We need a driverless floor scrubber-dryer for parking garages and large halls. The buyer runs a few hundred sites with its own night staff and pays for every repair. Floors are wet and gritty, with columns, wheel stops and open edges. It should clean a path of at least 480 mm at 1 m/s, carry 47 litres of clean water, take back 50 litres of dirty water, and work 4 hours on a charge. Refilling during the shift is fine. It should charge itself at a dock, and from a plug when the dock is down.

It shares goods lifts and doors with everyone else, so keep it within 1,050 mm wide, 1,200 long and 1,350 tall, and under 180 kg dry. It drives between levels on 12 % ramps with its water on board. One person has to be able to wheel it away when it's dead, and empty it into a floor drain without lifting anything. Scrubbing tools and the pick-up behind them must come off without tools; whatever else wears should need only hand tools. If it catches on a post, I want something to let go, not break. It has to pass IEC 63327.

Plan on 300 a year. Aim for about 8,500 euros in parts and assembly, with no more than 80,000 euros of tooling for the whole machine. We have our own machine shop, sheet-metal and welding bays and an assembly hall. Nearby suppliers do castings, forgings, extrusions, every usual kind of plastic moulding and forming, rubber, springs, printing, coating and circuit boards.

The designer's answer:

**What the floor and the lift ask for**

Dry mass is budgeted at 157 kg; with 47 kg of water that is 204 kg. On a 12 % ramp the slope takes 204 × 9.81 × 0.119 = 238 N and rolling about 40 N. Four hours at a mean 900 W need 3.6 kWh. Positions below are measured from the floor under the drive axle.

**Decisions**

1. **Stack the tanks round the battery.** One shell with a flexible bag between clean and dirty water would be smaller, but grit punctures bags and the buyer pays for them. Two rigid tanks it is. The clean tank is a ring round a dry well that holds battery, electronics and pump. The dirty tank sits on top, where it drains by gravity from 717 mm up, and tips back 80° to open the well.

2. **Lithium iron phosphate, 25.6 V, 150 Ah.** It holds 3.84 kWh and weighs 32 kg. Lead-acid at about 35 Wh/kg, used to 80 %, would weigh 3,600 / 28 = 129 kg and bring the machine to 254 kg.

3. **Two driven wheels and a castor.** A steered, driven front wheel needs a steering motor as well, with power cables that twist. Two 200 mm wheels steer by their speed difference.
   - The ramp asks 278 N × 0.1 m / 2 = 13.9 N m a wheel; each gearmotor gives 20 rated and 50 peak, and 1.1 m/s.
   - If each wheel carries half the machine, 1,000 N acts 24 mm outside the 20 mm shaft's shoulder: 31 MPa in bending, before notches and knocks. Fatigue and the gearbox's permitted radial load are still to be worked out.
   - The 2 N m motor brakes hold about 56 N m through 28:1, against 12 needed. Hand levers latch them off for wheeling the machine away. On a ramp it could then run off, so one sprung grip at hand height must hold both off instead.
   - Peak push is 1,000 N. At the castor's axle, 103 mm below the cross bar's middle, it twists each half of the 40 × 30 × 3 box with 52 N m: 9 MPa in shear. The worst corner of the castor's mount sees an estimated 105 MPa, against a yield of 235; that is still to be tested.
   - Two rollers behind the axle catch the machine at 9° if it rears. That leaves them clear at the foot of a 6.8° ramp.

4. **Two 270 mm discs on a skewed line.** One disc of 530 mm doesn't fit: there are 480 mm between the tyres, and 380 mm from the tyres' front to the castor's sweep. A roller fits, but puts a belt and end bearings in dirty water. Discs side by side would leave a streak where they meet. Skewed by 14°, their centres lie 262 mm apart across the path, so the tracks overlap by 8 mm and the path is 532 mm. Each disc presses with about 100 N; at a friction of 0.4 and a mean radius of 0.11 m that takes 4.4 N m. The gearmotors give 13. Magnets hold the discs up and pins turn them, so they pull off by hand.

5. **Weight presses, screws only lift.** An actuator that pushed the brushes down would lose pressure as the bristles wear. Each lift is a pair of 120 mm parallel arms with a self-locking actuator, whose top pin hangs in a 55 mm slot. The deck can follow the floor 30 mm down and 25 up, the squeegee 15 and 40. The deck's 21 kg or so is 206 N, against 750 N rated.

6. **A squeegee that swings, rolls off and lets go.** The rear blade is 828 mm wide, 148 mm beyond the path on each side, to catch water in turns. It swings 15° each way; further, its ends would meet the tyres. Guard rollers at its ends set the machine's width. Two star knobs hold it in open forks, out of which it slips at an estimated 1,000 N. The same knobs release it for cleaning.

7. **Vacuum above the water.** The motor sits in the upper nose and draws 11 kPa through a float valve. On the 282 × 122 mm inside the lid's gasket that makes about 370 N, which seals the gasket without clamps. Grooves 35 mm deep stiffen the dirty tank's front, floor and rear.

8. **Rotomoulded tanks, formed covers.** Injection or blow moulds for tanks this size would use up the tooling money. Rotomoulded HDPE, 6 and 7 mm thick, suits 300 a year, but its inserts scatter. So most brackets have slots or oversize holes, and the nose covers keep a 3 mm gap to the tanks.

9. **Seeing, touching and stopping.** A lidar in an open recess, cameras and sonars slow the machine to 0.25 m/s near obstacles. The bumper trips after 6 of its 22 mm; stopping in 12 mm needs 0.25² / (2 × 0.012) = 2.6 m/s². That leaves 4 mm, or 16 ms, for the controls to react; both need a test on a wet floor. One pair of floor sensors looks about 330 mm ahead of the castor's swivel, 290 ahead of its wheel when that leads; braking from 1.1 m/s at 2.75 m/s² takes 220, if the wet tyres grip. So near open edges on its map it also slows to 0.25 m/s, from which even a fifth of that braking stops it in 57 mm. A two-channel safety relay cuts the contactor and the controllers' torque.

**Making it**

- Clean tank, dirty tank, bumper: HDPE, rotomoulded round blind brass inserts; needs draft and round corners.
- Nose covers and console: ABS, vacuum-formed and routed; no undercuts. Nose floor and chin: cut from ABS sheet, the chin bent hot. Exhaust pipe: sawn ABS pipe.
- Sonar pods: ABS, injection-moulded; four a machine carry one small tool. Light lenses: printed resin. Windows and lid: laser-cut acrylic.
- Chassis, deck, arms and brackets: S235, mostly 3 to 5 mm, laser-cut, folded and welded, then powder-coated. The cross bar is sawn box section. Sheet of 3 mm gets pressed-in nuts.
- Squeegee: stainless 304, laser-cut, rolled and welded, since it lives in detergent; its hose stub is sawn from tube. Seat plates and skirt bands: the same steel. Bumper springs: coiled stainless wire.
- Pins and posts: turned stainless 303. Brush hubs and castor spacer: turned aluminium. Lidar foot: laser-cut aluminium. Rollers, spacers and swing bearing: turned acetal. Bumper guides: sawn and milled acetal.
- Blades (natural rubber), skirts (EPDM) and foam seals: die-cut flat; blades and skirts take their curve from the metal.
- Control board: four layers, bought assembled.
- Bought: gearmotors, wheels, castor, actuators, discs, battery, controllers, sensors, pump, valves, vacuum motor, gas spring, hinges, latch and hoses. Standard units keep repairs cheap.

**Cables and hoses**

Combs on the well's walls carry the harness clear of the battery's way out. The upper loom crosses beside a hinge in a slack loop. A 38 mm suction hose rises from the squeegee to the dirty tank. The drain hose hangs in a loop on the rear and is pulled off its plug to empty the tank.

**Assembly**

1. Weld and coat the chassis; fit drives, wheels, castor and tip rollers.
2. Fit electronics, pump and strainer.
3. Hang the deck lift, deck and brushes, then the squeegee lift and squeegee.
4. Strap in the battery, pin the gas spring's foot, lower the clean tank over both and bolt it from below.
5. Fit dock contacts, bumper, chin, lower nose and lidar.
6. Build the upper body on a bench, hinge it on, set the latch and pin the gas spring's head.
7. Connect hoses and looms, set blades and bumper switches, and run a wet test.

For service, empty the dirty tank and tip it back. With the strap and leads off, the battery lifts straight out; at 32 kg that takes a hoist.

**Check against the brief**

- Path and speed: met, 532 mm new and about 527 worn; 1.1 m/s.
- Clean water, 47 litres: missed. The tank holds an estimated 46.7 to its top, but air trapped above the filler leaves about 44.5. Some 25 mm below the outlet also stays in. The tank needs a vent at the top and more height, and its filler must rise with it; how far is to be worked out, and 140 mm are free.
- Dirty water, 50 litres: to be tested; the level sensor is set there, and the float should shut at about 55.
- Four hours: to be tested when new, missed with age. A new pack, fully emptied, gives 3.84 / 0.9 = 4.27 h; once it has lost 6 % the target is missed. To last until a fifth is lost, with a tenth left for the way to the dock, it must grow to 3.6 / 0.8 / 0.9 = 5 kWh, or 195 Ah. A pack of 200 Ah is some 11 kg heavier and, on the same base, 100 mm taller; its fit beside the gas spring is to be checked. At the pump's full 2 l/min the water lasts under 25 minutes, so refills set the rhythm.
- Size: met, 928 wide, just under 1,100 long with the squeegee swung, 1,210 tall.
- Dry mass: 157 kg by the budget, or about 168 with the larger battery. Under 180 isn't shown until the scanner, taller tank and other changes are weighed.
- Ramp with water: met for torque, 13.9 of 20 N m, or 14.7 with the larger battery; grip on a wet ramp is to be tested. The raised blade clears the ramp's foot by only 3 to 4 mm. Worn tyres use that up, so it must lift by more than 40 mm; the room above it is to be checked.
- Dock and plug charging: contacts and socket are provided; the dock and charger aren't in the model yet, and docking is to be tested.
- Wheeling away: missed on ramps, where the machine can run off with its brakes latched off. The sprung grip's place, its cables past the hinge and the pull that both brakes need have to be worked out. On the level, to be tested: the levers free the brakes, but the gears turn with the wheels, and brushes that were down stay down without power.
- Draining: met for dirty water, by a 1.25 m hose. Missed for clean: its plug low on the rear has no hose, needs a spanner and leaves some 23 mm in the tank. The wheel arches part the tank's floor into three pockets, so a hand valve with a hose, fed from the bottom of all three, must replace the plug.
- Service: met, except that changing the battery takes a hoist. Discs and squeegee come off by hand; blades and skirts need a hex key, wheels a spanner.
- Letting go at a post: to be tested.
- Wheel stops: not shown. The bumper's underside is 138 mm up and can pass over one; whether depth camera and floor sensors see it in time is to be worked out.
- Wet grit: the brush motors are sealed; sealing for the drive motors and brakes must be specified.
- IEC 63327: missed without a safety-rated scanner; the rest is to be tested. The bumper can't stop the machine from full speed, so safety there rests on the sensors. The scanner must stop it short of people, through a relay of its own that resets once they have gone; its place, field and price have to be worked out. Nothing watches behind as the machine backs off the dock, so it needs rear sensors for people and edges too.
- 300 a year and cost: not costed. Before release, parts and assembly must be priced against 8,500 euros, and all tooling against 80,000. Rotomoulding, forming, folded sheet and standard drives serve both.
- Other weak spots: the dirty tank's walls may still dish some 12 mm under full vacuum, and the clean tank's flanks bow when full. Their ribs or walls must be strengthened before the moulds are cut. Opening the body with the dirty tank full puts the machine on its tip rollers. The latch needs a mechanical lock that holds until the tank is drained and then lets go, so that a dead machine can still be opened.

**Open points**

The model that follows has none of these changes yet.

- Holding up its release: brake grip, scanner, rear sensors, squeegee's lift, drive motors' sealing, latch lock.
- Holding up the tank moulds: clean tank's height, filler and drain, both tanks' stiffness, battery size.

design.py (build123d, millimetres) builds the pieces and their assembly, and ends with product, the parts list, where each made piece names the folder of its shop programs. Its other words: bodies: what moves as one, the first standing still; joins: how the copies of a body hold; joints: a tree, each at 0 in the pose drawn; stops: copies that meet at the end of a range; loops: pins that close a linkage; rolls: how it runs on the floor; springs: their two ends; cables: drawn only; order: each copy with the way it comes from, and how far; show: about six seconds of the product at work; along: threaded on before the wire is fixed; carries: the load of its use; yearly: how many are made in a year; spec: the ratings, loads, sizes and flows of such a product; drives: what moves each axis; tools: tool points with their payload. Part 1 of 5:

FILE: design.py
"""Autonomous upright scrubber-dryer: two rotomoulded tanks and formed nose covers on a welded chassis."""

import copy
import functools
import math

from build123d import *


# The nose points to -y, +x is the robot's left, and the origin lies on the floor under the middle of the axle.
SIDES = (1, -1)  # left, right
CLEAR = {3: 3.4, 4: 4.5, 5: 5.5, 6: 6.6, 8: 9, 10: 11, 12: 13}  # clearance holes
PITCH = {3: 0.5, 4: 0.7, 5: 0.8, 6: 1, 8: 1.25, 10: 1.5, 12: 1.75}
DOWEL_HOLE, STOP_HOLE, SINK_D = 7.98, 9.98, 9  # for pressed ISO 2338 pins of 8 and 10; for an ISO 10642 head of M4
CLINCH = {4: 5.4, 5: 6.4, 6: 8.7}  # holes for self-clinching nuts
HEAVY_WASHER = {6: (17, 6.4, 3), 8: (23, 8.4, 4)}  # DIN 6340: across, bore, thick
THIN, THICK = 3, 5  # the chassis's two sheets
INSERT_FLANGE, INSERT_RIM, INSERT_CONE = {6: 20, 8: 24}, 0.8, 30  # the flanges are wider than any hole or slot over them, so that a screw clamps on brass and not on plastic

# Tanks. A plan is (half width at the axle, y of the nose, nose radius, corner radius, y of the rear, rear radius, taper).
TAPER, LEAN = 3, 8  # the flanks close in toward the nose; the nose leans back
BODY_PLAN = (295, -722, 345, 150, 208, 48, TAPER)
NOSE_PLAN = (275, -688, 320, 140, 300, 30, TAPER)  # at BEVEL_TOP
TOP_PLAN = (229, -488, 215, 95, 166, 20, 10)
WELL_PLAN, WELL_DRAFT = (212, -620, 250, 120, 128, 30, 0), 2  # the dry well through the clean tank, at the mould's parting
WELL_RIB_Y, WELL_RIB_DEPTHS = (-200, -48), (30, 20)  # upright grooves keep its walls from bowing in: two in each side, a shallower one in the rear
WELL_RIB_FLOOR, WELL_RIB_FOOT, WELL_RIB_DRAFT = 18, 226, 1
FLOOR_Z, SEAM_Z, SEAM_GAP, TOP_Z = 186, 686, 8, 1208
UPPER_Z = SEAM_Z + SEAM_GAP
SLANT, SHELF, KNEE_R = 69, 9, 110  # the bevel's slope down the flank and round the nose, and the bend between
BEVEL_FOOT, BEVEL_TOP = 326, 380  # its two edges at the tip of the nose
BEVEL_REAR_Y, BEVEL_FRONT_Y = -244, -273  # and at the seam
WAIST = 20  # the rear is drawn in by this much, between a lip and the skirt
WAIST_OUTER = [(300, 1170), (160, 1128, 50), (16, 522, 75), (300, 367)]
WAIST_INNER = [(300, 1146), (178, 1110, 35), (44, 534, 52), (300, 394)]
REAR_Y = BODY_PLAN[4] - WAIST
CHIN_Y, CHIN_TOP, ARCH_R, ARCH_FLARE = -535, 304, 108, 20
CLEAN_WALL, DIRTY_WALL = 6, 7
RIB_X, RIB_DEPTH, RIB_FLOOR, RIB_FLARE = 84, 35, 28, 18  # a pair of grooves in the dirty tank's front, floor and rear stiffens it against the vacuum
FRONT_RIB, FLOOR_RIB, REAR_RIB_TOP = (735, 1150), (-185, 114), 1086  # where they end
SUMP_HALF, SUMP_Y, SUMP_Z, DRAIN_Z = 24, 135, 678, 717  # the drain's bore lies level with the dirty tank's floor
RIM_NOTCH = (98, 666)  # in the clean tank's rear, for the sump and for cables
LID_POCKET, LID_Y, LID_DEPTH, MOUTH, MOUTH_R, GASKET_T, LID_T = (340, 176), 46, 32, (270, 110), 20, 6, 6
FITTING_X, FITTING_D, HOSE_BORE, FILLER_D, SOCKET_D = 210, 44, 38, 50, 25
FILLER_AT, FILLER_OUT, FILLER_LEG = (-116, 618), 60, 62  # fingers have 30 all round the cap
PLUG_X, PORTS_Z, CHARGER_AT = -200, 1070, (68, 575)  # on the rear
G_HALF = 20.955  # pipe thread G1/2
HINGE_X, HINGE_R, TIP_ANGLE = 215, 8, 80
STRUT_X, STRUT_FOOT, STRUT_HEAD, STRUT_EYE_W = -175, (98, 310), (-10, 670), 20  # the gas spring's pins
HARNESS_X, HARNESS_Z = 170, 686  # two cables run side by side under the dirty tank
COMB_Y, COMB_Z, COMB_WAYS, COMB_PITCH, COMB_T = (-250, 10), 626, 7, 13, 13  # combs hold the harness on the well's walls, clear of the battery's way out
SEAT_Y, SEAT_L, SEAT_W, SEAT_LIP, SEAT_T, SEAT_NOTCH = -124, 80, 62, 16, 2, 10
LATCH_Z, LATCH_REACH, LATCH_SWING, KEEPER_Z, KEEPER_T = 640, 70, 20, 756, 3  # on the far flank: the hook's pivot, its length to the pin, the keeper's screws
COVER_SWITCH_Z, COVER_MAGNET_X = 640, 214  # in the well, behind the latch

# Covers
COVER_WALL, COVER_GAP = 3, 3
FLOAT_HOLE, SLOT_TRAVEL, SHORT_SLOT, EAR_SLOT, LOOSE_HOLE = 12, 10, 6, 3, 10  # holes and slots that take up the scatter of the rotomouldings
RECESS_Z, NICHE_Y = 580, -505
WALL_X, WALL_Y, WALL_SWEEP = 78, -562, 25  # the recess's back wall, at the mouth of the niche
LIDAR_Y, LIDAR_D, LIDAR_H, LIDAR_FOOT_T = -604, 103, 72, 4
SLIT, SLIT_X, SLIT_Z = (94, 32), -165, 654  # the oblong window in that wall
DIMPLE_Z, DIMPLE_Y = 517, -655
WINDOW, WINDOW_Z, WINDOW_Y, WINDOW_HOLE, PANE_T = (160, 104), 810, -604, 25, 3
PORT_AT, PORT_Z, PORT_DEPTH, PANEL_HOLE = 33, 935, 11, 22.5  # the sounder's dish: degrees round the nose, height, depth
NOTCH_W, NOTCH_Z, NOTCH_Y, CAMERA_Z = 66, 1122, -492, 1160
MIC_AT, MIC_SLOT = (-84, -462), (12, 26)
BROW_RISE, BROW_NOTCH, BROW_NOTCH_R = 2.2, (230, -335), 20  # the upper cover's floor climbs toward the nose, and is cut back for air and cables
LOWER_DRAW, UPPER_DRAW = 3, 90 - SLANT  # the covers leave their tools this far above level
LOUVRE, LOUVRE_PITCH, INTAKE_AT = (40, 10), 14, (-360, 760)  # in the far flank, for the vacuum motor's exhaust and its cooling air
TRAY_BOLT_X, PIPE_D, PIPE_BORE, PIPE_SPAN, SEAL_T = 190, 60, 52, (102, 241.5), 8  # the tray hangs near the tank's stiff corners; the exhaust pipe
POD, POD_H, POD_WALL, POD_SCREWS, EYE_D, EYE_PITCH = (112, 40, 12), 19, 2, 88, 16, 22
POD_AT = ((-398, 655), (-418, 486))
LAMP, LAMP_AT, LAMP_TURN, LAMP_T, TAPE = (160, 24), (186, -600, 428), 44, 4.5, 0.05
STAY_TIP, NOSE_SCREW_Z, EAR_X, EAR_Z = (-398, 1093), 408, 220, 600  # where the covers' screws show
CHIN_R, CHIN_NOSE, CHIN_HALF, CHIN_Z, CHIN_H = 320, -672, 54, 203, 99  # CHIN_HALF: degrees
CHIN_SCREW_AT, CHIN_BRACKET_X, CHIN_BRACKET_Z, CHIN_BRACKET_H, DOCK_AT, DOCK_Z = 49, 222, 245, 80, 10, 226
CHIN_SAG = 0.15  # between the round chin and its brackets' flats
CONSOLE, CONSOLE_FLANGE, CONSOLE_H, CONSOLE_Z, SCREEN, SCREEN_R = (220, 176), (304, 210), 62, 992, (130, 76), 6
CABLE_HOLE, LAMP_HOLE = 12, 6  # for a sensor's lead and a lamp's

# Bumper
BUMPER_Z, BUMPER_H, BUMPER_NOSE, BUMPER_END, BUMPER_BACK, BUMPER_WALL, BUMPER_R = 138, 62, -748, -559, -640, 6, 8
# The bumper leads the clean tank by 24 and trips after 6. Near anything that it sees, the robot slows to 0.25 m/s, and so stops within 12 of the 16 that are left.
BUMPER_TRAVEL, GUIDE_X, GUIDE_Z, GUIDE_D, GUIDE_BLOCK = 22, 120, 165, 12, (44, 50, 30)
WELD_NUT, BUMPER_SCREW_X = (20, 12), 94  # the guide pins stand in nuts on the bar, and the moulding is screwed to it through slots
FLAG_X, FLAG_W, FLAG_L, FLAG_GAP, SWITCH_H = 66, 18, 28, 1.5, 16  # two steel flags rest ahead of the switches' faces and run in under them
TRIP, SWITCH_LEAD = 6, 4  # a switch operates with the flag's edge some 4 short of its axis, and is set to TRIP in its slots
DROPS, DROP_DIP = ((66, -692, 20), (210, -626, 50)), 30  # floor sensors as (x, y, splay): one pair looks 330 ahead of the castor, one 95 outside the tyres
GUIDE_SLOT = (14, 12.2)  # wide enough for the bumper to cock when a corner is struck
SPRING_L, SPRING_FREE, SPRING_D, SPRING_WIRE = 40, 52, 17, 1.5

# Chassis and wheels
WHEEL_D, WHEEL_W, WHEEL_X, HUB_L = 200, 50, 265, 41
AXLE_Z = WHEEL_D / 2
PLATE_Z, RAIL_X, RAIL_Z, CROSS_Y = FLOOR_Z - THICK, 229, 150, -488
PLATE_REAR, TAIL_L, TAIL_HALF = 200, 40, 150  # a broad tail on the plate carries the squeegee's hanger, also when the squeegee catches on a post
GEARBOX_D, PILOT_D, FLANGE_PCD, SHAFT_D, SHOULDER_L, KEY_W, KEY_L = 100, 55, 80, 20, 12, 6, 28  # DIN 6885 key
CASTOR_Y, CASTOR_D, CASTOR_H, CASTOR_TRAIL, CASTOR_SPACER_D = -578, 125, 155, 35, 50
CROSS_BAR, BEAM_W, BEAM_NOSE = (40, 30, 3), 80, -614  # a box section between the rails, and a channel from it to the castor
TIP_ROLLER_AT, TIP_ROLLER_D, TIP_ROLLER_GAP = (150, 160), 50, 25  # two rollers behind the axle catch the robot if it rears, and clear the foot of a ramp
BRAKE_Z, LEVER_RISE, LEVER_L, LEVER_SWING = -177, 18, 188, 8  # the brakes' hand levers
BATTERY, BATTERY_Y, BULKHEAD_GAP, BULKHEAD_H = (408, 212, 308), -110, 107.5, 312
BULKHEAD_HALF, BULKHEAD_FLANGE, CHOCK = 200, 35, (120, 25)  # the bulkheads stand 12 clear of the well's walls
PANEL_Y, PANEL_HALF, STANDOFF_L = -467, 190, 10
BOARD, BOARD_T, BOARD_CORNER_R, BOARD_HOLES, BOARD_HOLE_D = (150, 100), 1.6, 3, (140, 90), 3.2
MOTOR_LEAD, SENSOR_LEAD, GROMMET_D = (91, 53), (165, -508), 24  # where cables pass the chassis plate
CONTACT_AT, CONTACT_H, CONTACT_BOSS_D = (176, -546), 70, 12  # the dock's pads meet these from below
PUMP_Y, STRAINER_X, WATER_Z, OUTLET_Y, VACUUM_Y, BUFFER_H = -524, 70, 222, -418, -400, 20

# Both lifts: a pair of parallel arms and an upright actuator
ARM, ARM_PITCH, ARM_W, DROOP, HANGER_OUT, HANGER_PIN = 120, 40, 60, 20, 310, 18
LIFTS, SINKS, LOST_MOTION = (60, 40), (30, 15), 55  # deck and squeegee, up and down, as set on the actuators' limit switches; the slot in which each actuator hangs
ARM_REACH = math.sqrt(ARM**2 - DROOP**2)
ARM_DROOP = math.degrees(math.asin(DROOP / ARM))
PIN_D, BUSH_D, BUSH_L, FORK_GAP, EYE_W, ACTUATOR_L = 10, 12, 4, 63, 20, 288
LUG_GAP = ARM_W - 2 * BUSH_L
CLIP_PLAY = 0.8  # for the spread of a bent or welded fork, and its paint
LUG_REACH = HANGER_OUT - ARM_REACH - BULKHEAD_GAP - THIN

# Scrub deck
DECK_Y, DECK_Z, DECK_T, DECK_R = BATTERY_Y - HANGER_OUT + ARM_REACH, 88, 4, 148
DECK_MIDDLE, DECK_SKEW = -310, 14  # the right brush leads, so that the two tracks overlap by 8 when new and by 3 when worn out
BRUSH_X, BRUSH_D, BRUSH_BACK_D, BRUSH_TOP, BRISTLE_L, GUTTER_R, WATER_HOLE_R = 135, 270, 266, 54, 38, 74, 79
BRUSH_SHOULDER_L, BRUSH_SEAT_L, BRUSH_KEY_L, HUB_RECESS = 6, 32, 22, (28, 10)  # the shaft's screw lies sunk in the hub, above the underside of the brush's back
HUB_D, HUB_FLANGE_T, HUB_SPIGOT_D, HUB_LAND, HUB_TAPER, HUB_PCD, DRIVE_HOLE = 110, 8, 50, 3, 15, 80, 10
RIM_R, RIM_Z, SKIRT_SCREW_Z, RUBBER_T, BAND_T = 139, 62, 72, 3, 1.5  # fingers pass between the rim and the brush's bevelled back

# Squeegee. An arc is (y of its centre, radius of the wall's outer face, half angle); the two walls meet at the ends.
REAR_ARC, FRONT_ARC = (-230, 530, 51), (-346, 598, 43)
WALL_Z, TOP_PLATE_Z, TOP_PLATE_T, BAND_SCREW_Z, BAND_SCREWS = 22, 50, 8, 36, 7
SQUEEGEE_Z = TOP_PLATE_Z + TOP_PLATE_T
STUB_Y, STUB_L, STUB_WALL, KNOB_AT = 276, 55, 2, (75, 270)
ROLLER_AT, ROLLER_D, ROLLER_H, ROLLER_BOSS, ROLLER_HOLE_D, ROLLER_GROOVE = (416, 80), 96, 16, 3.8, 12, (3, 2)
SUPPORT_AT, SUPPORT_D, SUPPORT_T, STEM_TOP, SUPPORT_SCREWS = (320, 246), 44, 6, 95, ((262, 209), (300, 186))
POST_D, POST_L, STEM_FLATS, LAY_OVER = 16, 16, 8, 5  # the blades are drawn unbent; the squeegee sinks by LAY_OVER onto its wheels, and the knobs give 13 more for wear
SUPPORT_Z = SQUEEGEE_Z + POST_L
SWING_Y, SWING, SWING_D, STOP_R, FOOT_T = BATTERY_Y + HANGER_OUT - ARM_REACH, 15, 16, 42, 8
FOOT_Z = SQUEEGEE_Z + THICK + 1


# ---------------------------------------------------------------- Ways to draw
def sin(angle):
    return math.sin(math.radians(angle))


def cos(angle):
    return math.cos(math.radians(angle))


def tan(angle):
    return math.tan(math.radians(angle))


def outline(*corners):
    """A closed outline through (u, v) corners; a third number rounds that corner."""
    with BuildSketch() as sketch:
        Polygon(*[c[:2] for c in corners], align=None)
        for u, v, radius in (c for c in corners if len(c) == 3):
            fillet(sketch.vertices().sort_by_distance((u, v, 0))[0], radius)
    face = sketch.sketch.face()
    return face if face.normal_at().Z > 0 else -face


def plan(sizes, inset=0):
    """The body seen from above: two flanks, a round nose and a flat rear."""
    half, nose, nose_r, corner_r, rear, rear_r, taper = sizes
    half, nose, nose_r, rear = half - inset / cos(taper), nose + inset, nose_r - inset, rear - inset
    hub, k = nose + nose_r, tan(taper)
    abreast = half + k * hub
    run = (k * abreast + math.sqrt(nose_r**2 * (1 + k * k) - abreast**2)) / (1 + k * k)
    x, y = abreast - k * run, hub - run
    with BuildSketch() as sketch:
        with BuildLine():
            Polyline((x, y), (half + k * rear, rear), (-half - k * rear, rear), (-x, y))
            ThreePointArc((-x, y), (0, nose), (x, y))
        make_face()
        fillet(sketch.vertices().group_by(Axis.Y)[0], corner_r - inset)
        fillet(sketch.vertices().group_by(Axis.Y)[-1], rear_r - inset)
    return sketch.sketch.face()


def upright(face, z0, z1):
    """A plan, drawn out from z0 to z1."""
    return Solid.extrude(Pos(0, 0, z0) * face, (0, 0, z1 - z0))


def across(face, half=400):
    """A side view in (y, z), drawn out to both sides."""
    return Solid.extrude(Plane.YZ.offset(-half) * face, (2 * half, 0, 0))


def block(x0, x1, y0, y1, z0, z1):
    return Solid.make_box(x1 - x0, y1 - y0, z1 - z0, Plane((x0, y0, z0)))


def creases(shape, z0=-1000, z1=2000):
    """The edges between z0 and z1 at which two faces meet at an angle."""
    faces = {}
    for face in shape.faces():
        for edge in face.edges():
            faces.setdefault(edge, []).append(face)
    return [e for e, two in faces.items() if len(two) == 2 and z0 < (e @ 0.5).Z < z1 and two[0].normal_at(e @ 0.5).get_angle(two[1].normal_at(e @ 0.5)) > 3]


def both_sides(*corners):
    """An outline that is symmetric about its second axis, from the corners of one side."""
    return outline(*corners, *[(-c[0], *c[1:]) for c in reversed(corners)])


def bent(thickness, *points, inside=None):
    """The section of a bent sheet along its middle line; the inside radius is one thickness unless it is given."""
    with BuildSketch() as sketch:
        with BuildLine():
            FilletPolyline(*points, radius=(inside or thickness) + thickness / 2)
        trace(line_width=thickness)
    return sketch.sketch


def curved(radius, thickness, half_angle, z0, z1):
    """A strip rolled about the z axis, outward from radius, with its middle on +y."""
    section = Rot(0, 0, 90 - half_angle) * Plane.XZ.location * outline((radius, z0), (radius + thickness, z0), (radius + thickness, z1), (radius, z1))
    return Solid.revolve(section, 2 * half_angle, Axis.Z)


def turned(*corners):
    """A body of revolution about z from (radius, z) corners."""
    return Solid.revolve(Plane.XZ * outline(*corners), 360, Axis.Z)


def rod(d, start, end):
    start, end = Vector(start), Vector(end)
    return Solid.make_cylinder(d / 2, (end - start).length, Plane(start, z_dir=end - start))


def spot(at, normal):
    """A place whose z points along normal: for a screw, toward its head."""
    return Plane(at, z_dir=normal).location


def radial(radius, angle, z):
    """On a strip that is rolled about the z axis, so many degrees from +y, looking out."""
    return Plane((radius * sin(angle), radius * cos(angle), z), x_dir=(-cos(angle), sin(angle), 0), z_dir=(sin(angle), cos(angle), 0)).location


def ring(radius, count, start=0, z=0):
    return [Pos(radius * cos(start + 360 * k / count), radius * sin(start + 360 * k / count), z) for k in range(count)]


def lifted(places, by):
    return [place * Pos(0, 0, by) for place in places]


def on(carriers, places):
    """Every place of a piece, on every copy of it."""
    return [carrier * place for carrier in carriers for place in places]


def behind(places, stack):
    """On the far side of a stack so thick, looking away from it."""
    return [place * Pos(0, 0, -stack) * Rot(180, 0, 0) for place in places]


def holes(places, d, depth=8):
    """Cutters that reach depth to either side of each place."""
    return [place * rod(d, (0, 0, -depth), (0, 0, depth)) for place in places]


def hole_and_slot(places, d, depth=8):
    """Cutters for two screws into a rotomoulding: a hole at the first place, and at the second a slot in line with it."""
    near, far = places
    with BuildPart() as slot:
        with BuildSketch(Plane(far.position, x_dir=far.position - near.position, z_dir=Plane(far).z_dir)):
            SlotCenterToCenter(EAR_SLOT, d)
        extrude(amount=depth, both=True)
    return [*holes([near], d, depth), slot.part]


def facing(y, z, x=0):
    """A plane that looks forward."""
    return Plane((x, y, z), x_dir=(1, 0, 0), z_dir=(0, -1, 0))


def backing(y, z, x=0):
    """A plane that looks to the rear."""
    return Plane((x, y, z), x_dir=(-1, 0, 0), z_dir=(0, 1, 0))


# ---------------------------------------------------------------- Places
def slant_y(z, at_seam=BEVEL_FRONT_Y):
    """Where the tanks' slanting front lies at height z."""
    return at_seam + (z - SEAM_Z) / tan(SLANT)


def nose_y(z):
    return NOSE_PLAN[1] + (z - BEVEL_TOP) * tan(LEAN)


def wall_y(x):
    return WALL_Y + (abs(x) - WALL_X) * tan(WALL_SWEEP)


def slant(x, z):
    """On the dirty tank's slanting front."""
    return Plane((x, slant_y(z), z), x_dir=(1, 0, 0), z_dir=(0, -sin(SLANT), cos(SLANT)))


def flank(side, y, z):
    """On a nose cover's flat flank, looking out."""
    x = NOSE_PLAN[0] + (y - (z - BEVEL_TOP) * tan(LEAN)) * tan(TAPER)
    return Plane((side * x, y, z), x_dir=(sin(TAPER), side * cos(TAPER), 0), z_dir=(side, -tan(TAPER), tan(TAPER) * tan(LEAN)))


def recess_wall(x, z):
    side = math.copysign(1, x)
    return Plane((x, wall_y(x), z), x_dir=(cos(WALL_SWEEP), side * sin(WALL_SWEEP), 0), z_dir=(side * sin(WALL_SWEEP), -cos(WALL_SWEEP), 0))


def well_wall(y, z):
    """On the well's left wall, below the parting, looking in."""
    return Plane((WELL_PLAN[0] + (BEVEL_FOOT - z) * tan(WELL_DRAFT), y, z), x_dir=(sin(WELL_DRAFT), 0, -cos(WELL_DRAFT)), z_dir=(-cos(WELL_DRAFT), 0, -sin(WELL_DRAFT)))


def upper_well_wall(side, y, z):
    """On a side wall of the well, above the parting, looking in."""
    return Plane((side * (WELL_PLAN[0] + (z - BEVEL_FOOT) * tan(WELL_DRAFT)), y, z), x_dir=(0, -side, 0), z_dir=(-side * cos(WELL_DRAFT), 0, sin(WELL_DRAFT)))


def stay_frame(side):
    """The corner between the dirty tank's front and the inside of the cover's flank, square behind the cover's top screw."""
    face, wall = slant(0, SEAM_Z), flank(side, *STAY_TIP).offset(-COVER_WALL)
    edge = face.z_dir.cross(wall.z_dir).normalized()
    leg = wall.z_dir.cross(edge)
    length = (wall.origin - face.origin).dot(face.z_dir) / leg.dot(face.z_dir)
    return Plane(wall.origin - leg * length, x_dir=edge.cross(face.z_dir), z_dir=face.z_dir), length, leg.get_angle(face.z_dir)


UP, DOWN, FRONT, REAR, LEFT, RIGHT = (0, 0, 1), (0, 0, -1), (0, -1, 0), (0, 1, 0), (1, 0, 0), (-1, 0, 0)
FLIP, ABOUT_TURN, ALONG_X = Rot(180, 0, 0), Rot(0, 0, 180), Rot(0, 90, 0)

# Chassis
TANK_BOLTS = [spot((s * 247, y, FLOOR_Z), DOWN) for s in SIDES for y in (-470, -150, 140)]
DRIVES = [Plane((s * RAIL_X, 0, AXLE_Z), x_dir=UP, z_dir=(s, 0, 0)).location for s in SIDES]
FLANGE_BOLTS = ring(FLANGE_PCD / 2, 4, 45)
CASTOR = Pos(0, CASTOR_Y, 0)
BUMPER_BAR = backing(BUMPER_BACK, GUIDE_Z).location
WELD_NUTS = [backing(BUMPER_BACK, GUIDE_Z, s * GUIDE_X).location for s in SIDES]
GUIDES = lifted(WELD_NUTS, WELD_NUT[1])
BUMPER_INSERTS = [backing(BUMPER_BACK - THICK, GUIDE_Z, s * BUMPER_SCREW_X).location for s in SIDES]
GUIDE_BLOCKS = [Pos(at.position.X, at.position.Y + SPRING_L + GUIDE_BLOCK[1] / 2, PLATE_Z) * FLIP for at in GUIDES]
GUIDE_HOLES = [Pos(s * 15, 0, 0) for s in SIDES]
BUMPER_SWITCHES = [Pos(s * FLAG_X, BUMPER_BACK + FLAG_L + TRIP + SWITCH_LEAD, PLATE_Z) * FLIP for s in SIDES]
DROP_SENSORS = [Pos(s * x, y, BUMPER_Z) * Rot(0, 0, s * splay) * FLIP for x, y, splay in DROPS for s in SIDES]
SWITCH_HOLES, DROP_HOLES = ([Pos(s * x, 0, 0) for s in SIDES] for x in (15, 20))
DROP_INSERTS = on(DROP_SENSORS, DROP_HOLES)
CONTACTS, CONTACT_HOLES = [Pos(s * CONTACT_AT[0], CONTACT_AT[1], PLATE_Z) * FLIP for s in SIDES], [Pos(s * 16, 0, 0) for s in SIDES]
TIP_ROLLERS = [spot((s * (TIP_ROLLER_AT[0] + THICK / 2), TIP_ROLLER_AT[1], TIP_ROLLER_GAP + TIP_ROLLER_D / 2), (s, 0, 0)) for s in SIDES]
BRAKE_LEVERS = [Pos(s * (RAIL_X + BRAKE_Z), 0, AXLE_Z) * Rot(LEVER_RISE, 0, 0) for s in SIDES]
STRUT_EYES = [spot((STRUT_X - STRUT_EYE_W / 2, *at), LEFT) for at in (STRUT_FOOT, STRUT_HEAD)]
STRUT = Plane((STRUT_X, *STRUT_FOOT), x_dir=LEFT, z_dir=Vector(0, *STRUT_HEAD) - Vector(0, *STRUT_FOOT)).location
STRUT_L = math.dist(STRUT_FOOT, STRUT_HEAD)
BULKHEADS = [Pos(0, BATTERY_Y - BULKHEAD_GAP, FLOOR_Z) * ABOUT_TURN, Pos(0, BATTERY_Y + BULKHEAD_GAP, FLOOR_Z)]
STRAP_HOLE, STRAP = Pos(0, 19, BULKHEAD_H), Pos(0, BATTERY_Y, FLOOR_Z + BULKHEAD_H)
STRAP_SCREWS = lifted(on(BULKHEADS, [STRAP_HOLE]), THIN)
CHOCKS = [Pos(s * (BATTERY[0] / 2 + 1 + THICK / 2), BATTERY_Y, FLOOR_Z) for s in SIDES]

BOARD_PLACE = backing(PANEL_Y - THIN + STANDOFF_L, 362).location
BOARD_SCREWS = [Pos(u * BOARD_HOLES[0] / 2, v * BOARD_HOLES[1] / 2, 0) for u in SIDES for v in SIDES]
SHELF_Z = RECESS_Z - COVER_WALL
SHELF_SCREWS = [Pos(s * 110, PANEL_Y - 19, SHELF_Z) for s in SIDES]
PUMP = Pos(0, PUMP_Y, FLOOR_Z)
PUMP_HOLES = [Pos(22, -32, 0), Pos(-22, 27, 0)]

# Lifts: the deck's first, then the squeegee's. The arms point from the hanger toward the battery.
HANGERS = [Pos(0, BATTERY_Y - HANGER_OUT, FLOOR_Z) * ABOUT_TURN, Pos(0, BATTERY_Y + HANGER_OUT, PLATE_Z) * Rot(0, 180, 0)]
FIXED_PINS = [Vector(0, y, z + k * ARM_PITCH) for y, z in ((BATTERY_Y - HANGER_OUT, FLOOR_Z + HANGER_PIN), (BATTERY_Y + HANGER_OUT, PLATE_Z - HANGER_PIN - ARM_PITCH)) for k in (0, 1)]
MOVING_PINS = [Vector(0, y, pin.Z - DROOP) for pin, y in zip(FIXED_PINS, (DECK_Y, DECK_Y, SWING_Y, SWING_Y))]
ARMS = [Pos(pin) * turn for pin, turn in zip(FIXED_PINS, [Rot(-ARM_DROOP, 0, 0)] * 2 + [Rot(180 + ARM_DROOP, 0, 0)] * 2)]
ARM_BUSHES = [spot((s * ARM_W / 2, y, 0), (s, 0, 0)) for y in (0, ARM) for s in SIDES]
ROD_EYES = MOVING_PINS[1::2]
CASE_EYES = [eye + Vector(0, 0, ACTUATOR_L) for eye in ROD_EYES]
LUGS = [Pos(eye) * turn * Pos(s * (LUG_GAP + THICK) / 2, 0, 0) for eye, turn in zip(CASE_EYES, (ABOUT_TURN, Rot(0, 0, 0))) for s in SIDES]
LINK_SPAN, EYE_SPAN = FORK_GAP + 2 * THIN, LUG_GAP + 2 * THICK

# Deck
DECK = Pos(0, DECK_MIDDLE, 0) * Rot(0, 0, DECK_SKEW)
DECK_HALVES = [DECK, DECK * ABOUT_TURN]
BRUSH_MOTORS = [DECK * Pos(s * BRUSH_X, 0, DECK_Z) * FLIP for s in SIDES]
BRUSHES = [DECK * Pos(s * BRUSH_X, 0, 0) for s in SIDES]
NOZZLES = [Pos(s * BRUSH_X, -GUTTER_R, DECK_Z) for s in SIDES]
SKIRT_HOLES = [*[spot((24, s * RIM_R, SKIRT_SCREW_Z), (0, s, 0)) for s in SIDES], *[Pos(BRUSH_X, 0, 0) * radial(RIM_R, a, SKIRT_SCREW_Z) for a in (30, 90, 150)]]
HUB_MAGNETS, HUB_PINS = ring(HUB_PCD / 2, 3, 60, BRUSH_TOP), ring(HUB_PCD / 2, 3, 0, BRUSH_TOP)

# Squeegee
SWING_AXIS = Pos(0, SWING_Y, 0)
SWING_SCREWS = ring(22, 3, 30, SQUEEGEE_Z)
REAR_CENTRE, FRONT_CENTRE = Pos(0, REAR_ARC[0], 0), Pos(0, FRONT_ARC[0], 0)
KNOBS = [Pos(s * KNOB_AT[0], KNOB_AT[1], SQUEEGEE_Z) for s in SIDES]
ROLLERS = [Pos(s * ROLLER_AT[0], ROLLER_AT[1], SQUEEGEE_Z) for s in SIDES]
ROLLER_HOLES = ring(25, 6)
SUPPORTS = [Pos(s * SUPPORT_AT[0], SUPPORT_AT[1], LAY_OVER) for s in SIDES]
SUPPORT_BOLTS = [Pos(s * x, y, SQUEEGEE_Z) for s in SIDES for x, y in SUPPORT_SCREWS]


def band_holes(arc):
    _, radius, half = arc
    return [radial(radius, (half - 3) * (2 * k / (BAND_SCREWS - 1) - 1), BAND_SCREW_Z) for k in range(BAND_SCREWS)]


# Clean tank and what is screwed to it
HINGE_AXIS = Vector(0, REAR_Y + HINGE_R, SEAM_Z + SEAM_GAP / 2)
HINGES = [Pos(HINGE_AXIS) * Pos(s * HINGE_X, 0, 0) for s in SIDES]
LOWER_LEAF_HOLES, UPPER_LEAF_HOLES = ([spot((s * 20, -HINGE_R, z), REAR) for s in SIDES] for z in (-32, 32))
SEATS = [Pos(s * (BODY_PLAN[0] + SEAT_Y * tan(TAPER)), SEAT_Y, SEAM_Z) * Rot(0, 0, 90 - s * (90 + TAPER)) for s in SIDES]
SEAT_HOLES = [Pos(-38, s * 27, 0) for s in SIDES]
CHIN = Pos(0, CHIN_NOSE + CHIN_R, 0) * ABOUT_TURN
CHIN_SCREWS = [radial(CHIN_R, s * CHIN_SCREW_AT, CHIN_BRACKET_Z + z) for s in SIDES for z in (-30, 30)]
CHIN_BRACKETS = [Pos(s * CHIN_BRACKET_X, CHIN_Y, CHIN_BRACKET_Z) * Rot(0, 90 - s * 90, 0) for s in SIDES]
CHIN_INSERTS = [spot((s * CHIN_BRACKET_X, CHIN_Y, CHIN_BRACKET_Z), FRONT) for s in SIDES]
DOCK_SCREW, DOCK_EYE = radial(CHIN_R, 0, DOCK_Z), radial(CHIN_R, DOCK_AT, DOCK_Z)
NOSE_SCREW = Plane((0, nose_y(NOSE_SCREW_Z), NOSE_SCREW_Z), x_dir=(1, 0, 0), z_dir=(0, -cos(LEAN), sin(LEAN)))
OUTLET = well_wall(OUTLET_Y, WATER_Z).location
CLEAN_DRAIN = backing(BODY_PLAN[4], WATER_Z, -FITTING_X).location
FILLER = backing(REAR_Y, *FILLER_AT[::-1]).location
CHARGER, CHARGER_HOLES = backing(REAR_Y, *CHARGER_AT[::-1]).location, [Pos(s * 34, 0, 0) for s in SIDES]
CLEAN_LEVEL = well_wall(60, 226).location * Rot(0, 0, 90)
WELL_RIBS = [(Plane((s * WELL_PLAN[0], y, BEVEL_FOOT), x_dir=(0, -s, 0), z_dir=(-s, 0, 0)).location, WELL_RIB_DEPTHS[0]) for s in SIDES for y in WELL_RIB_Y]
WELL_RIBS += [(facing(WELL_PLAN[4], BEVEL_FOOT).location, WELL_RIB_DEPTHS[1])]
LATCH = Plane(SEATS[0].position + Vector(0, 0, LATCH_Z - SEAM_Z), x_dir=(sin(TAPER), cos(TAPER), 0), z_dir=(cos(TAPER), -sin(TAPER), 0)).location
COVER_SWITCH = upper_well_wall(1, SEAT_Y, COVER_SWITCH_Z).location
LATCH_HOLES, KEEPER_HOLES, COVER_SWITCH_HOLES = ([Pos(s * x, 0, 0) for s in SIDES] for x in (30, 20, 22))
COMBS = [upper_well_wall(s, y, COMB_Z).location for s in SIDES for y in COMB_Y]
COMB_HOLES = [Pos(0, (k - COMB_WAYS) * COMB_PITCH - 5, COMB_T / 2) for k in range(COMB_WAYS)]
LOWER_INSERTS = [*on(HINGES, LOWER_LEAF_HOLES), *on(SEATS, SEAT_HOLES), *CHIN_INSERTS, *on([CHARGER], CHARGER_HOLES), CLEAN_LEVEL, *on([LATCH], LATCH_HOLES), *on([COVER_SWITCH], COVER_SWITCH_HOLES), *COMBS]

# Lower nose
PODS = [flank(s, y, z).location for s in SIDES for y, z in POD_AT]
POD_HOLES = [Pos(s * POD_SCREWS / 2, 0, 0) for s in SIDES]
EYES = [Pos(s * EYE_PITCH / 2, 0, 0) for s in SIDES]
DIMPLE = facing(DIMPLE_Y, DIMPLE_Z).location
EARS = [recess_wall(s * EAR_X, EAR_Z) for s in SIDES]
SLIT_PLACE = recess_wall(SLIT_X, SLIT_Z).offset(-COVER_WALL).location
SLIT_CUT = Plane((SLIT_X, wall_y(SLIT_X), SLIT_Z), x_dir=LEFT, z_dir=(0, -cos(LOWER_DRAW), sin(LOWER_DRAW)))
LIDAR = Pos(0, LIDAR_Y, RECESS_Z)
LIDAR_SCREWS, FOOT_SCREWS, LIDAR_CABLE = [Pos(s * 30, 0, 0) for s in SIDES], [Pos(s * 34, 56, 0) for s in SIDES], spot((0, NICHE_Y - LIDAR_Y, LIDAR_FOOT_T + 14), FRONT)


def lamp_plane(side):
    out = Vector(side * sin(LAMP_TURN), -cos(LAMP_TURN), 0)
    along = Vector(side * cos(LAMP_TURN), sin(LAMP_TURN), tan(SHELF))
    return Plane((side * LAMP_AT[0], *LAMP_AT[1:]), x_dir=along, z_dir=out)


# Dirty tank and what is screwed to it
BROW = Plane((0, slant_y(UPPER_Z), UPPER_Z + 1), x_dir=(1, 0, 0), z_dir=(0, sin(BROW_RISE), cos(BROW_RISE)))
PORT = Plane((NOSE_PLAN[2] * sin(PORT_AT), nose_y(PORT_Z) + NOSE_PLAN[2] * (1 - cos(PORT_AT)), PORT_Z), x_dir=(cos(PORT_AT), sin(PORT_AT), 0), z_dir=(sin(PORT_AT), -cos(PORT_AT), cos(PORT_AT) * tan(LEAN)))
STAYS = [stay_frame(s)[0].location for s in SIDES]
STAY_HOLES = [Pos(-34, s * 20, 0) for s in SIDES]
STAY_SCREWS = [flank(s, *STAY_TIP).location for s in SIDES]
TRAY_BOLTS = [slant(s * TRAY_BOLT_X, z).location for s in SIDES for z in (735, 795)]
BROW_SCREWS = [BROW.location * Pos(s * 120, -190, 0) * FLIP for s in SIDES]
VACUUM = BROW.location * Pos(0, VACUUM_Y - BROW.origin.Y, COVER_WALL + THIN)
BUFFERS = ring(84, 3, 90)
HORN = Rot(0, 0, -TAPER) * spot((0, 50, 142), LEFT)  # square to the far flank
EXHAUST = flank(1, *tuple((VACUUM * HORN * Pos(0, 0, 250)).position)[1:])
LOUVRES = on([EXHAUST.location, flank(1, *INTAKE_AT).location], [Pos(0, k * LOUVRE_PITCH, 0) for k in (-1, 0, 1)])
DEPTH_CAMERA = facing(WINDOW_Y + 32, WINDOW_Z).location
DEPTH_HOLES, DEPTH_EYES = [Pos(s * 40, 0, 0) for s in SIDES], [Pos(x, 0, 0) for x in (-36, 0, 36)]
WINDOW_PLACE = facing(WINDOW_Y, WINDOW_Z).location
CAMERA = facing(NOTCH_Y, CAMERA_Z).location
CAMERA_HOLES = [Pos(0, s * 21, 0) for s in SIDES]
CONSOLE_PLACE = backing(REAR_Y, CONSOLE_Z).location
CONSOLE_HOLES = [Pos(u * 136, v * 70, 0) for u in SIDES for v in SIDES]
SCREEN_AT, STOP_AT, KEY_AT = Pos(0, 26, CONSOLE_H), Pos(-45, -46, CONSOLE_H), Pos(45, -46, CONSOLE_H)
INLET = backing(REAR_Y, PORTS_Z, FITTING_X).location
DIRTY_DRAIN = Plane((0, REAR_Y, DRAIN_Z), x_dir=UP, z_dir=REAR).location * ABOUT_TURN
VACUUM_PORT = slant(0, 1075).location
DRAIN_PLUG = backing(REAR_Y, PORTS_Z, PLUG_X).location
DIRTY_LEVEL = slant(170, 909).location
LID = Pos(0, LID_Y, TOP_Z - LID_DEPTH)
LID_UNDERSIDE = LID * Pos(0, 0, GASKET_T) * FLIP
CABLE_CLIPS = [Pos(HARNESS_X - 24, y, UPPER_Z) * FLIP for y in (-220, 20)]
ROPE_HOLE = Plane((-THICK / 2, -25, 10), x_dir=FRONT, z_dir=RIGHT).location  # in a lug behind the battery
ROPE_EYES, EYE_T = [LUGS[3] * ROPE_HOLE, Pos(0, -220, UPPER_Z) * Rot(0, 180, 0)], 2  # of the rope that holds the open body
KEEPER = LATCH * Pos(0, KEEPER_Z - LATCH_Z, 0)
COVER_MAGNET = Pos(COVER_MAGNET_X, SEAT_Y, UPPER_Z) * Rot(0, 0, 90) * FLIP
TETHER_EYES = [LID * Pos(0, 0, GASKET_T + LID_T) * Rot(0, 0, -90), DRAIN_PLUG * Pos(0, 0, 4)]
STRUT_BOLTS = [Pos(STRUT_X + 9, STRUT_HEAD[0] + s * 45, UPPER_Z) * FLIP for s in SIDES]
UPPER_INSERTS = [*on(HINGES, UPPER_LEAF_HOLES), *on(STAYS, STAY_HOLES), *TRAY_BOLTS, *on([CONSOLE_PLACE], CONSOLE_HOLES), DRAIN_PLUG, DIRTY_LEVEL, *CABLE_CLIPS, ROPE_EYES[1], *STRUT_BOLTS]
UPPER_INSERTS += on([KEEPER], KEEPER_HOLES) + on([COVER_MAGNET], COVER_SWITCH_HOLES)

# Electrics: each unit's place, the size of its case, and its sockets as (x, y); a y of 1 or -1 means that edge
BACK_WALL_Y, EAR_T, SOCKET_L, SOCKET_Z = BATTERY_Y + BULKHEAD_GAP + THIN, 5, 8, 13
UNITS = {
    "Computer": (backing(PANEL_Y, 497).location, (200, 120, 52), [(80, 1), (0, 1), (-40, 1), (-80, 1), (90, -1), (-90, -1)]),
    "Traction controller": (facing(PANEL_Y - THIN, 480, -92).location * Rot(0, 0, 90), (120, 130, 38), [(-44, 1), (-22, 1), (22, 1), (44, 1), (-30, -48), (0, -48), (30, -48)]),
    "Brush controller": (facing(PANEL_Y - THIN, 480, 92).location * Rot(0, 0, 90), (120, 130, 38), [(-44, -1), (-22, -1), (22, -1), (44, -1), (-30, 48), (0, 48), (30, 48)]),
    "Converter": (facing(PANEL_Y - THIN, 362).location, (74, 60, 32), [(-15, -1), (15, -1)]),
    "Contactor": (backing(BACK_WALL_Y, 360, -130).location, (56, 50, 42), [(0, 0), (13, -1), (-13, -1)]),
    "Fuse holder": (backing(BACK_WALL_Y, 440, -130).location, (70, 30, 30), [(20, 1), (0, 1), (-20, 1), (0, 0)]),
    "Charge diode": (backing(BACK_WALL_Y, 445, 130).location, (60, 44, 24), [(20, 1), (0, 1), (-22, 0)]),
    "Junction box": (backing(BACK_WALL_Y, 365, 130).location, (56, 100, 30), [(x, y) for x in (12, -12) for y in (36, 12, -12, -36)]),
    "Safety relay": (backing(BACK_WALL_Y, 385, 59).location * Rot(0, 0, 90), (96, 30, 60), [(x, 0) for x in (-30, -10, 10, 30)]),
    "Inertial unit": (Pos(150, 100, FLOOR_Z), (40, 40, 20), [(0, 0)]),
    "Head hub": (VACUUM * Pos(112, 36, 0) * Rot(0, 0, 90), (100, 30, 22), [(x, 0) for x in (-40, -20, 0, 20, 40)]),
}
PANEL_UNITS, REAR_UNITS = ("Computer", "Traction controller", "Brush controller", "Converter"), ("Contactor", "Fuse holder", "Charge diode", "Junction box", "Safety relay")


def ear_holes(name):
    return [Pos(s * (UNITS[name][1][0] / 2 + 8), 0, 0) for s in SIDES]


def unit_screws(*names):
    return [UNITS[name][0] * hole for name in names for hole in ear_holes(name)]


def sockets(name):
    """The mouth of each socket, looking out."""
    _, (_, length, depth), places = UNITS[name]
    return [spot((x, y * (length / 2 + SOCKET_L), SOCKET_Z), (0, y, 0)) if abs(y) == 1 else Pos(x, y, depth + SOCKET_L) for x, y in places]


# The control board's headers: a column on each side for what lies ahead of the panel, and a row above and below
HEADER_X, HEADER_PITCH = 62, 11
COLUMNS = (("valve", "left bumper", "left drop", "left lamp", "nose sonar", "left sonars", "service"), ("pump", "right bumper", "right drop", "right lamp", "dock", "right sonars", "drives"))
HEADERS = {name: (-s * HEADER_X, (k - 3) * HEADER_PITCH) for s, column in zip(SIDES, COLUMNS) for k, name in enumerate(column)}
HEADERS |= {"rear loom": (-26.5, 41), "supply": (12, 41), "computer": (38, 41), "converter": (15, -41), "deck lift": (-15, -41)}


# ---------------------------------------------------------------- The skin
def ahead(at_seam, nose, z_nose, radius, gap=0):
    """The side view of all that lies ahead of and above one edge of the bevel."""
    at_seam, z_nose = at_seam - gap / sin(SLANT), z_nose + gap / cos(SHELF)
    knee = (z_nose - tan(SHELF) * nose - SEAM_Z + tan(SLANT) * at_seam) / (tan(SLANT) - tan(SHELF))
    return outline((slant_y(1400, at_seam), 1400), (knee, z_nose + tan(SHELF) * (knee - nose), radius - gap), (-900, z_nose + tan(SHELF) * (-900 - nose)), (-900, 1400))


def nose_side(gap=0):
    return ahead(BEVEL_FRONT_Y, NOSE_PLAN[1], BEVEL_TOP, KNEE_R, gap)


def nose_column(inset=0):
    """The leaning column from which both nose covers are cut."""
    up = Vector(0, tan(LEAN), 1)
    return Solid.extrude(Pos(Vector(0, 0, BEVEL_TOP) - up * 100) * plan(NOSE_PLAN, inset), up * 1000)


def bevel(outer, inner, steps):
    """The ruled face between two lines on the body, run a little past both."""
    feet = [outer @ (k / steps) for k in range(steps + 1 - outer.is_closed)]
    if outer.is_closed:
        first = feet.index(min(feet, key=lambda p: abs(p.X) + p.Z))
        feet = feet[first:] + feet[:first]
    tops = [inner.closest_points(Vertex(p))[0] for p in feet]
    rails = [Edge.make_spline([a + (b - a) * f for a, b in zip(feet, tops)], periodic=outer.is_closed, parameters=list(range(steps + 1))) for f in (-0.3, 1.4)]
    return Face.make_surface_from_curves(*rails)


def rim(column, side):
    """The line in which a side view cuts the wall of a column."""
    return Wire(creases(column.cut(across(side)), 290, 1270))


@functools.cache
def hull():
    """Both tanks as one tall solid, so that flanks and bevels run on across the seam."""
    wide, core = upright(plan(BODY_PLAN), 150, 1280), upright(plan(BODY_PLAN, WAIST), 150, 1280)
    waist = bevel(rim(wide, outline(*WAIST_OUTER)), rim(core, outline(*WAIST_INNER)), 120)
    foot = ahead(BEVEL_REAR_Y, BODY_PLAN[1], BEVEL_FOOT, 130)
    band = bevel(rim(wide, foot), rim(nose_column(), nose_side()), 80)
    with BuildPart() as body:
        add(wide.cut(core).split(waist, Keep.ALL).sort_by(SortBy.VOLUME)[-1])
        add(core)
        fillet(creases(body.part, 160, 1270), 12)
        add(across(nose_side()), mode=Mode.SUBTRACT)
        add(Solid.extrude(band, (0, -150, 150)), mode=Mode.SUBTRACT)
        add(block(-400, 400, -800, 300, 160, 1240), mode=Mode.INTERSECT)
        fillet(creases(body.part, 170, 1230), 12)
    return body.part


def roof(inset=0):
    """The flat top and its 45 degree chamfer, over tank and cover alike."""
    edge = inset * tan(22.5)
    with BuildPart() as body:
        loft([Pos(0, 0, TOP_Z - inset - 200) * plan(TOP_PLAN, edge - 200), Pos(0, 0, TOP_Z - inset) * plan(TOP_PLAN, edge)], ruled=True)
        fillet(body.edges().group_by(Axis.Z)[-1], 18 - inset)
        extrude(body.faces().sort_by(Axis.Z)[0], 500)
    return body.part

def shrunk(form, inset):
    """The room inside a moulding whose wall is inset thick."""
    form = copy.deepcopy(form)
    return Solid(form.solid().hollow([], -inset).shells().sort_by(SortBy.AREA)[0]).fix() if inset else form


def well(inset):
    """The mould's two cores, which meet at the parting, where their drafts blend."""
    path, below, above = (Pos(0, 0, BEVEL_FOOT) * plan(WELL_PLAN, -inset)).outer_wire(), 200, 400
    with BuildPart() as cores:
        with BuildSketch(Plane(path @ 0, x_dir=(path % 0).cross(Vector(UP)), z_dir=-(path % 0))):
            add(outline((-10, -below), (below * tan(WELL_DRAFT), -below), (0, 0, 100 - inset), (above * tan(WELL_DRAFT), above), (-10, above)))
        sweep(path=path)
        add(upright(plan(WELL_PLAN, 5 - inset), BEVEL_FOOT - below, BEVEL_FOOT + above))
    return cores.part


def well_ribs(inset):
    """They stand on the upper core, and leave with it through the rim."""
    foot, top = WELL_RIB_FOOT - BEVEL_FOOT, SEAM_Z + 50 - BEVEL_FOOT
    return [groove(Plane(at * Rot(-WELL_RIB_DRAFT, 0, 0)), foot, top, RIB_FLARE, inset, depth, WELL_RIB_FLOOR) for at, depth in WELL_RIBS]


def arch_flare(side, inset):
    """The bevel round a wheel arch."""
    lip, radius = BODY_PLAN[0] - ARCH_FLARE - inset / sin(45), ARCH_R
    return Pos(0, 0, AXLE_Z) * Rot(0, side * 90, 0) * turned((0, lip - 10), (radius - 10, lip - 10), (radius + 60, lip + 60), (0, lip + 60))


@functools.cache
def lower_blank():
    with BuildSketch() as side:
        add(outline((300, FLOOR_Z), (300, SEAM_Z), (-800, SEAM_Z), (-800, CHIN_TOP), (CHIN_Y, CHIN_TOP), (CHIN_Y, FLOOR_Z)))
        with Locations((0, AXLE_Z)):
            Circle(ARCH_R, mode=Mode.SUBTRACT)
        fillet(side.vertices().filter_by_position(Axis.X, -600, 200), 20)
    with BuildPart() as blank:
        add(copy.deepcopy(hull()))
        add(across(side.sketch.face()), mode=Mode.INTERSECT)
        fillet(creases(blank.part), 10)
    return blank.part


def lower_tank_form(inset=0):
    """The clean tank's outside, or with inset its inside."""
    half, floor = RIM_NOTCH[0] + inset * tan(30), RIM_NOTCH[1] - inset
    with BuildPart() as body:
        add(shrunk(lower_blank(), inset))
        add([arch_flare(s, inset) for s in SIDES], mode=Mode.SUBTRACT)
        fillet(creases(body.part, 0, 300), 10 - inset)
        add(well(inset), mode=Mode.SUBTRACT)
        add(well_ribs(inset), mode=Mode.SUBTRACT)
        fillet([e for e in creases(body.part, WELL_RIB_FOOT - 10, SEAM_Z - 20) if (e @ 0.5).Y > BEVEL_REAR_Y], 11 - inset)
        fillet(creases(body.part), 9 - inset)
        add(Solid.extrude(facing(300, 0) * both_sides((half + 60 * tan(30), floor + 60), (half, floor, 14 + inset)), (0, -200, 0)), mode=Mode.SUBTRACT)
        fillet(creases(body.part, floor - 10), 8 - inset)
    return body.part


def sump(inset):
    """Lets the drain lie lower than the wall's foot would."""
    half, floor, front, rise = SUMP_HALF - inset * tan(22.5), SUMP_Z + inset, SUMP_Y + inset * tan(22.5), 26
    with BuildPart() as body:
        add(Solid.extrude(facing(REAR_Y - inset, 0) * both_sides((half, floor), (half + rise, floor + rise)), (0, -100, 0)))
        add(across(outline((REAR_Y, floor), (front, floor), (front - rise, floor + rise), (REAR_Y, floor + rise))), mode=Mode.INTERSECT)
        fillet(creases(body.part, 0, floor + rise - 1), 9 - inset)
    return body.part


def groove(wall, start, end, ramp, inset, deep=RIB_DEPTH, floor=RIB_FLOOR):
    """A rib, sunk into a wall along its y; its far end runs out at ramp from square."""
    depth, over = deep + inset, 6
    half, near, far = (size + inset / cos(slope) for size, slope in ((floor / 2 + deep * tan(RIB_FLARE), RIB_FLARE), (-start, RIB_FLARE), (end, ramp)))
    with BuildPart() as body:
        with BuildSketch(Plane.XZ.offset(near + 60)):
            add(both_sides((half - depth * tan(RIB_FLARE), -depth), (half + over * tan(RIB_FLARE), over)))
        extrude(amount=-near - far - 120)
        add(across(outline((-near - over * tan(RIB_FLARE), over), (depth * tan(RIB_FLARE) - near, -depth), (far - depth * tan(ramp), -depth), (far + over * tan(ramp), over))), mode=Mode.INTERSECT)
        fillet([e for e in creases(body.part) if (e @ 0.5).Z < over - 1], 11 + inset)
    return wall.location * body.part


def ribs(inset):
    """Each runs out so that its half of the mould can leave."""
    foot, top = FRONT_RIB
    fronts = [groove(slant(s * RIB_X, foot), 0, (top - foot) / sin(SLANT), SLANT + 2, inset) for s in SIDES]
    floors = [groove(Plane((s * RIB_X, 0, UPPER_Z), x_dir=RIGHT, z_dir=DOWN), *FLOOR_RIB, RIB_FLARE, inset) for s in SIDES]
    rears = [groove(backing(REAR_Y, 0, s * RIB_X), SUMP_Z - 50, REAR_RIB_TOP, RIB_FLARE, inset) for s in SIDES]
    return fronts + floors + rears


@functools.cache
def upper_blank():
    with BuildPart() as blank:
        add(copy.deepcopy(hull()))
        add(roof(), mode=Mode.INTERSECT)
        split(bisect_by=Plane.XY.offset(UPPER_Z))
        fillet(creases(blank.part), 9)
        with BuildSketch(Plane.XY.offset(TOP_Z)), Locations((0, LID_Y)):
            RectangleRounded(*LID_POCKET, 30)
        extrude(amount=-LID_DEPTH, mode=Mode.SUBTRACT)
        fillet(creases(blank.part, TOP_Z - 1), 11)
        fillet(creases(blank.part), 7)
    return blank.part


def upper_tank_form(inset=0):
    """The dirty tank's outside, or with inset its inside."""
    with BuildPart() as body:
        add(shrunk(upper_blank(), inset))
        add(ribs(inset), mode=Mode.SUBTRACT)
        fillet(creases(body.part), 9 - inset)
        add(sump(inset))
    return body.part


def dent(floor, width, height, radius, flare, depth, inset, top_flare=None):
    """A pocket with flaring walls and a rounded floor, or its back when inset is the cover's wall."""
    slope, top_slope = tan(flare), tan(top_flare or flare)
    with BuildPart() as pocket:
        for level in (-inset, depth - inset):
            more, top = (level * k + inset * math.hypot(1, k) for k in (slope, top_slope))
            with BuildSketch(floor.offset(level)), Locations((0, (top - more) / 2)):
                if width == height == 2 * radius:
                    Circle(radius + more)
                else:
                    RectangleRounded(width + 2 * more, height + more + top, radius + more)
        loft(ruled=True)
        fillet(pocket.faces().sort_by(Axis(floor.origin, floor.z_dir))[0].edges(), 3 + inset)
    return pocket.part


@functools.cache
def upper_nose_form(inset=0):
    """The upper cover as formed, before it is trimmed: its outside, or with inset the tool under it. It is open below, so that the draw is shallow and has draft."""
    under = Plane((0, nose_y(UPPER_Z), UPPER_Z - 4), z_dir=(0, sin(UPPER_DRAW + 4), cos(UPPER_DRAW + 4)))
    with BuildPart() as body:
        add(nose_column(inset))
        add(roof(inset), mode=Mode.INTERSECT)
        split(bisect_by=slant(0, SEAM_Z).offset(-12))
        split(bisect_by=under.offset(inset))
        fillet([e for e in creases(body.part, 1000) if (e @ 0.5).Y < slant_y((e @ 0.5).Z)], 12 - inset)
        fillet([e for e in creases(body.part, 400, UPPER_Z) if (e @ 0.5).Y < slant_y((e @ 0.5).Z)], 12 - inset)
        add(dent(facing(WINDOW_Y, WINDOW_Z), WINDOW[0] + 8, WINDOW[1] + 8, 18, 8, 50, inset, UPPER_DRAW + 4), mode=Mode.SUBTRACT)
        add(dent(facing(NOTCH_Y, NOTCH_Z + 80), NOTCH_W, 160, 10, 3, 120, inset), mode=Mode.SUBTRACT)
        add(dent(PORT.offset(-PORT_DEPTH), 38, 38, 19, 39, 20, inset), mode=Mode.SUBTRACT)
        fillet([e for e in creases(body.part, UPPER_Z) if (e @ 0.5).Y < -400], 6 - inset)
    return body.part


@functools.cache
def lower_nose_form(inset=0):
    """The lower cover as formed, before it is trimmed: its outside, or with inset the tool under it."""
    with BuildPart() as recess:
        with BuildSketch(Plane.XY.offset(RECESS_Z - 30)):
            add(both_sides((400, -800), (400, wall_y(400)), (WALL_X, WALL_Y, 16), (WALL_X - 22, NICHE_Y, 30)))
            offset(amount=inset, kind=Kind.INTERSECTION)
        extrude(amount=250)
        split(bisect_by=Plane.XY.offset(RECESS_Z - inset))
        fillet([e for e in creases(recess.part, 500, 650) if abs((e @ 0.5).X) < 390 and (e @ 0.5).Y > -700], 8 + inset)
    with BuildPart() as body:
        add(nose_column(inset))
        add(across(outline((-800, BEVEL_TOP + 3), (-250, BEVEL_TOP - 60), (-250, SEAM_Z + 40), (-800, SEAM_Z + 40))), mode=Mode.INTERSECT)
        add(recess.part, mode=Mode.SUBTRACT)
        add(dent(facing(DIMPLE_Y, DIMPLE_Z), 66, 28, 12, 50, 22, inset), mode=Mode.SUBTRACT)
        fillet([e for e in creases(body.part, BEVEL_TOP, SEAM_Z) if (e @ 0.5).Y < -300], 7 - inset)
    return body.part
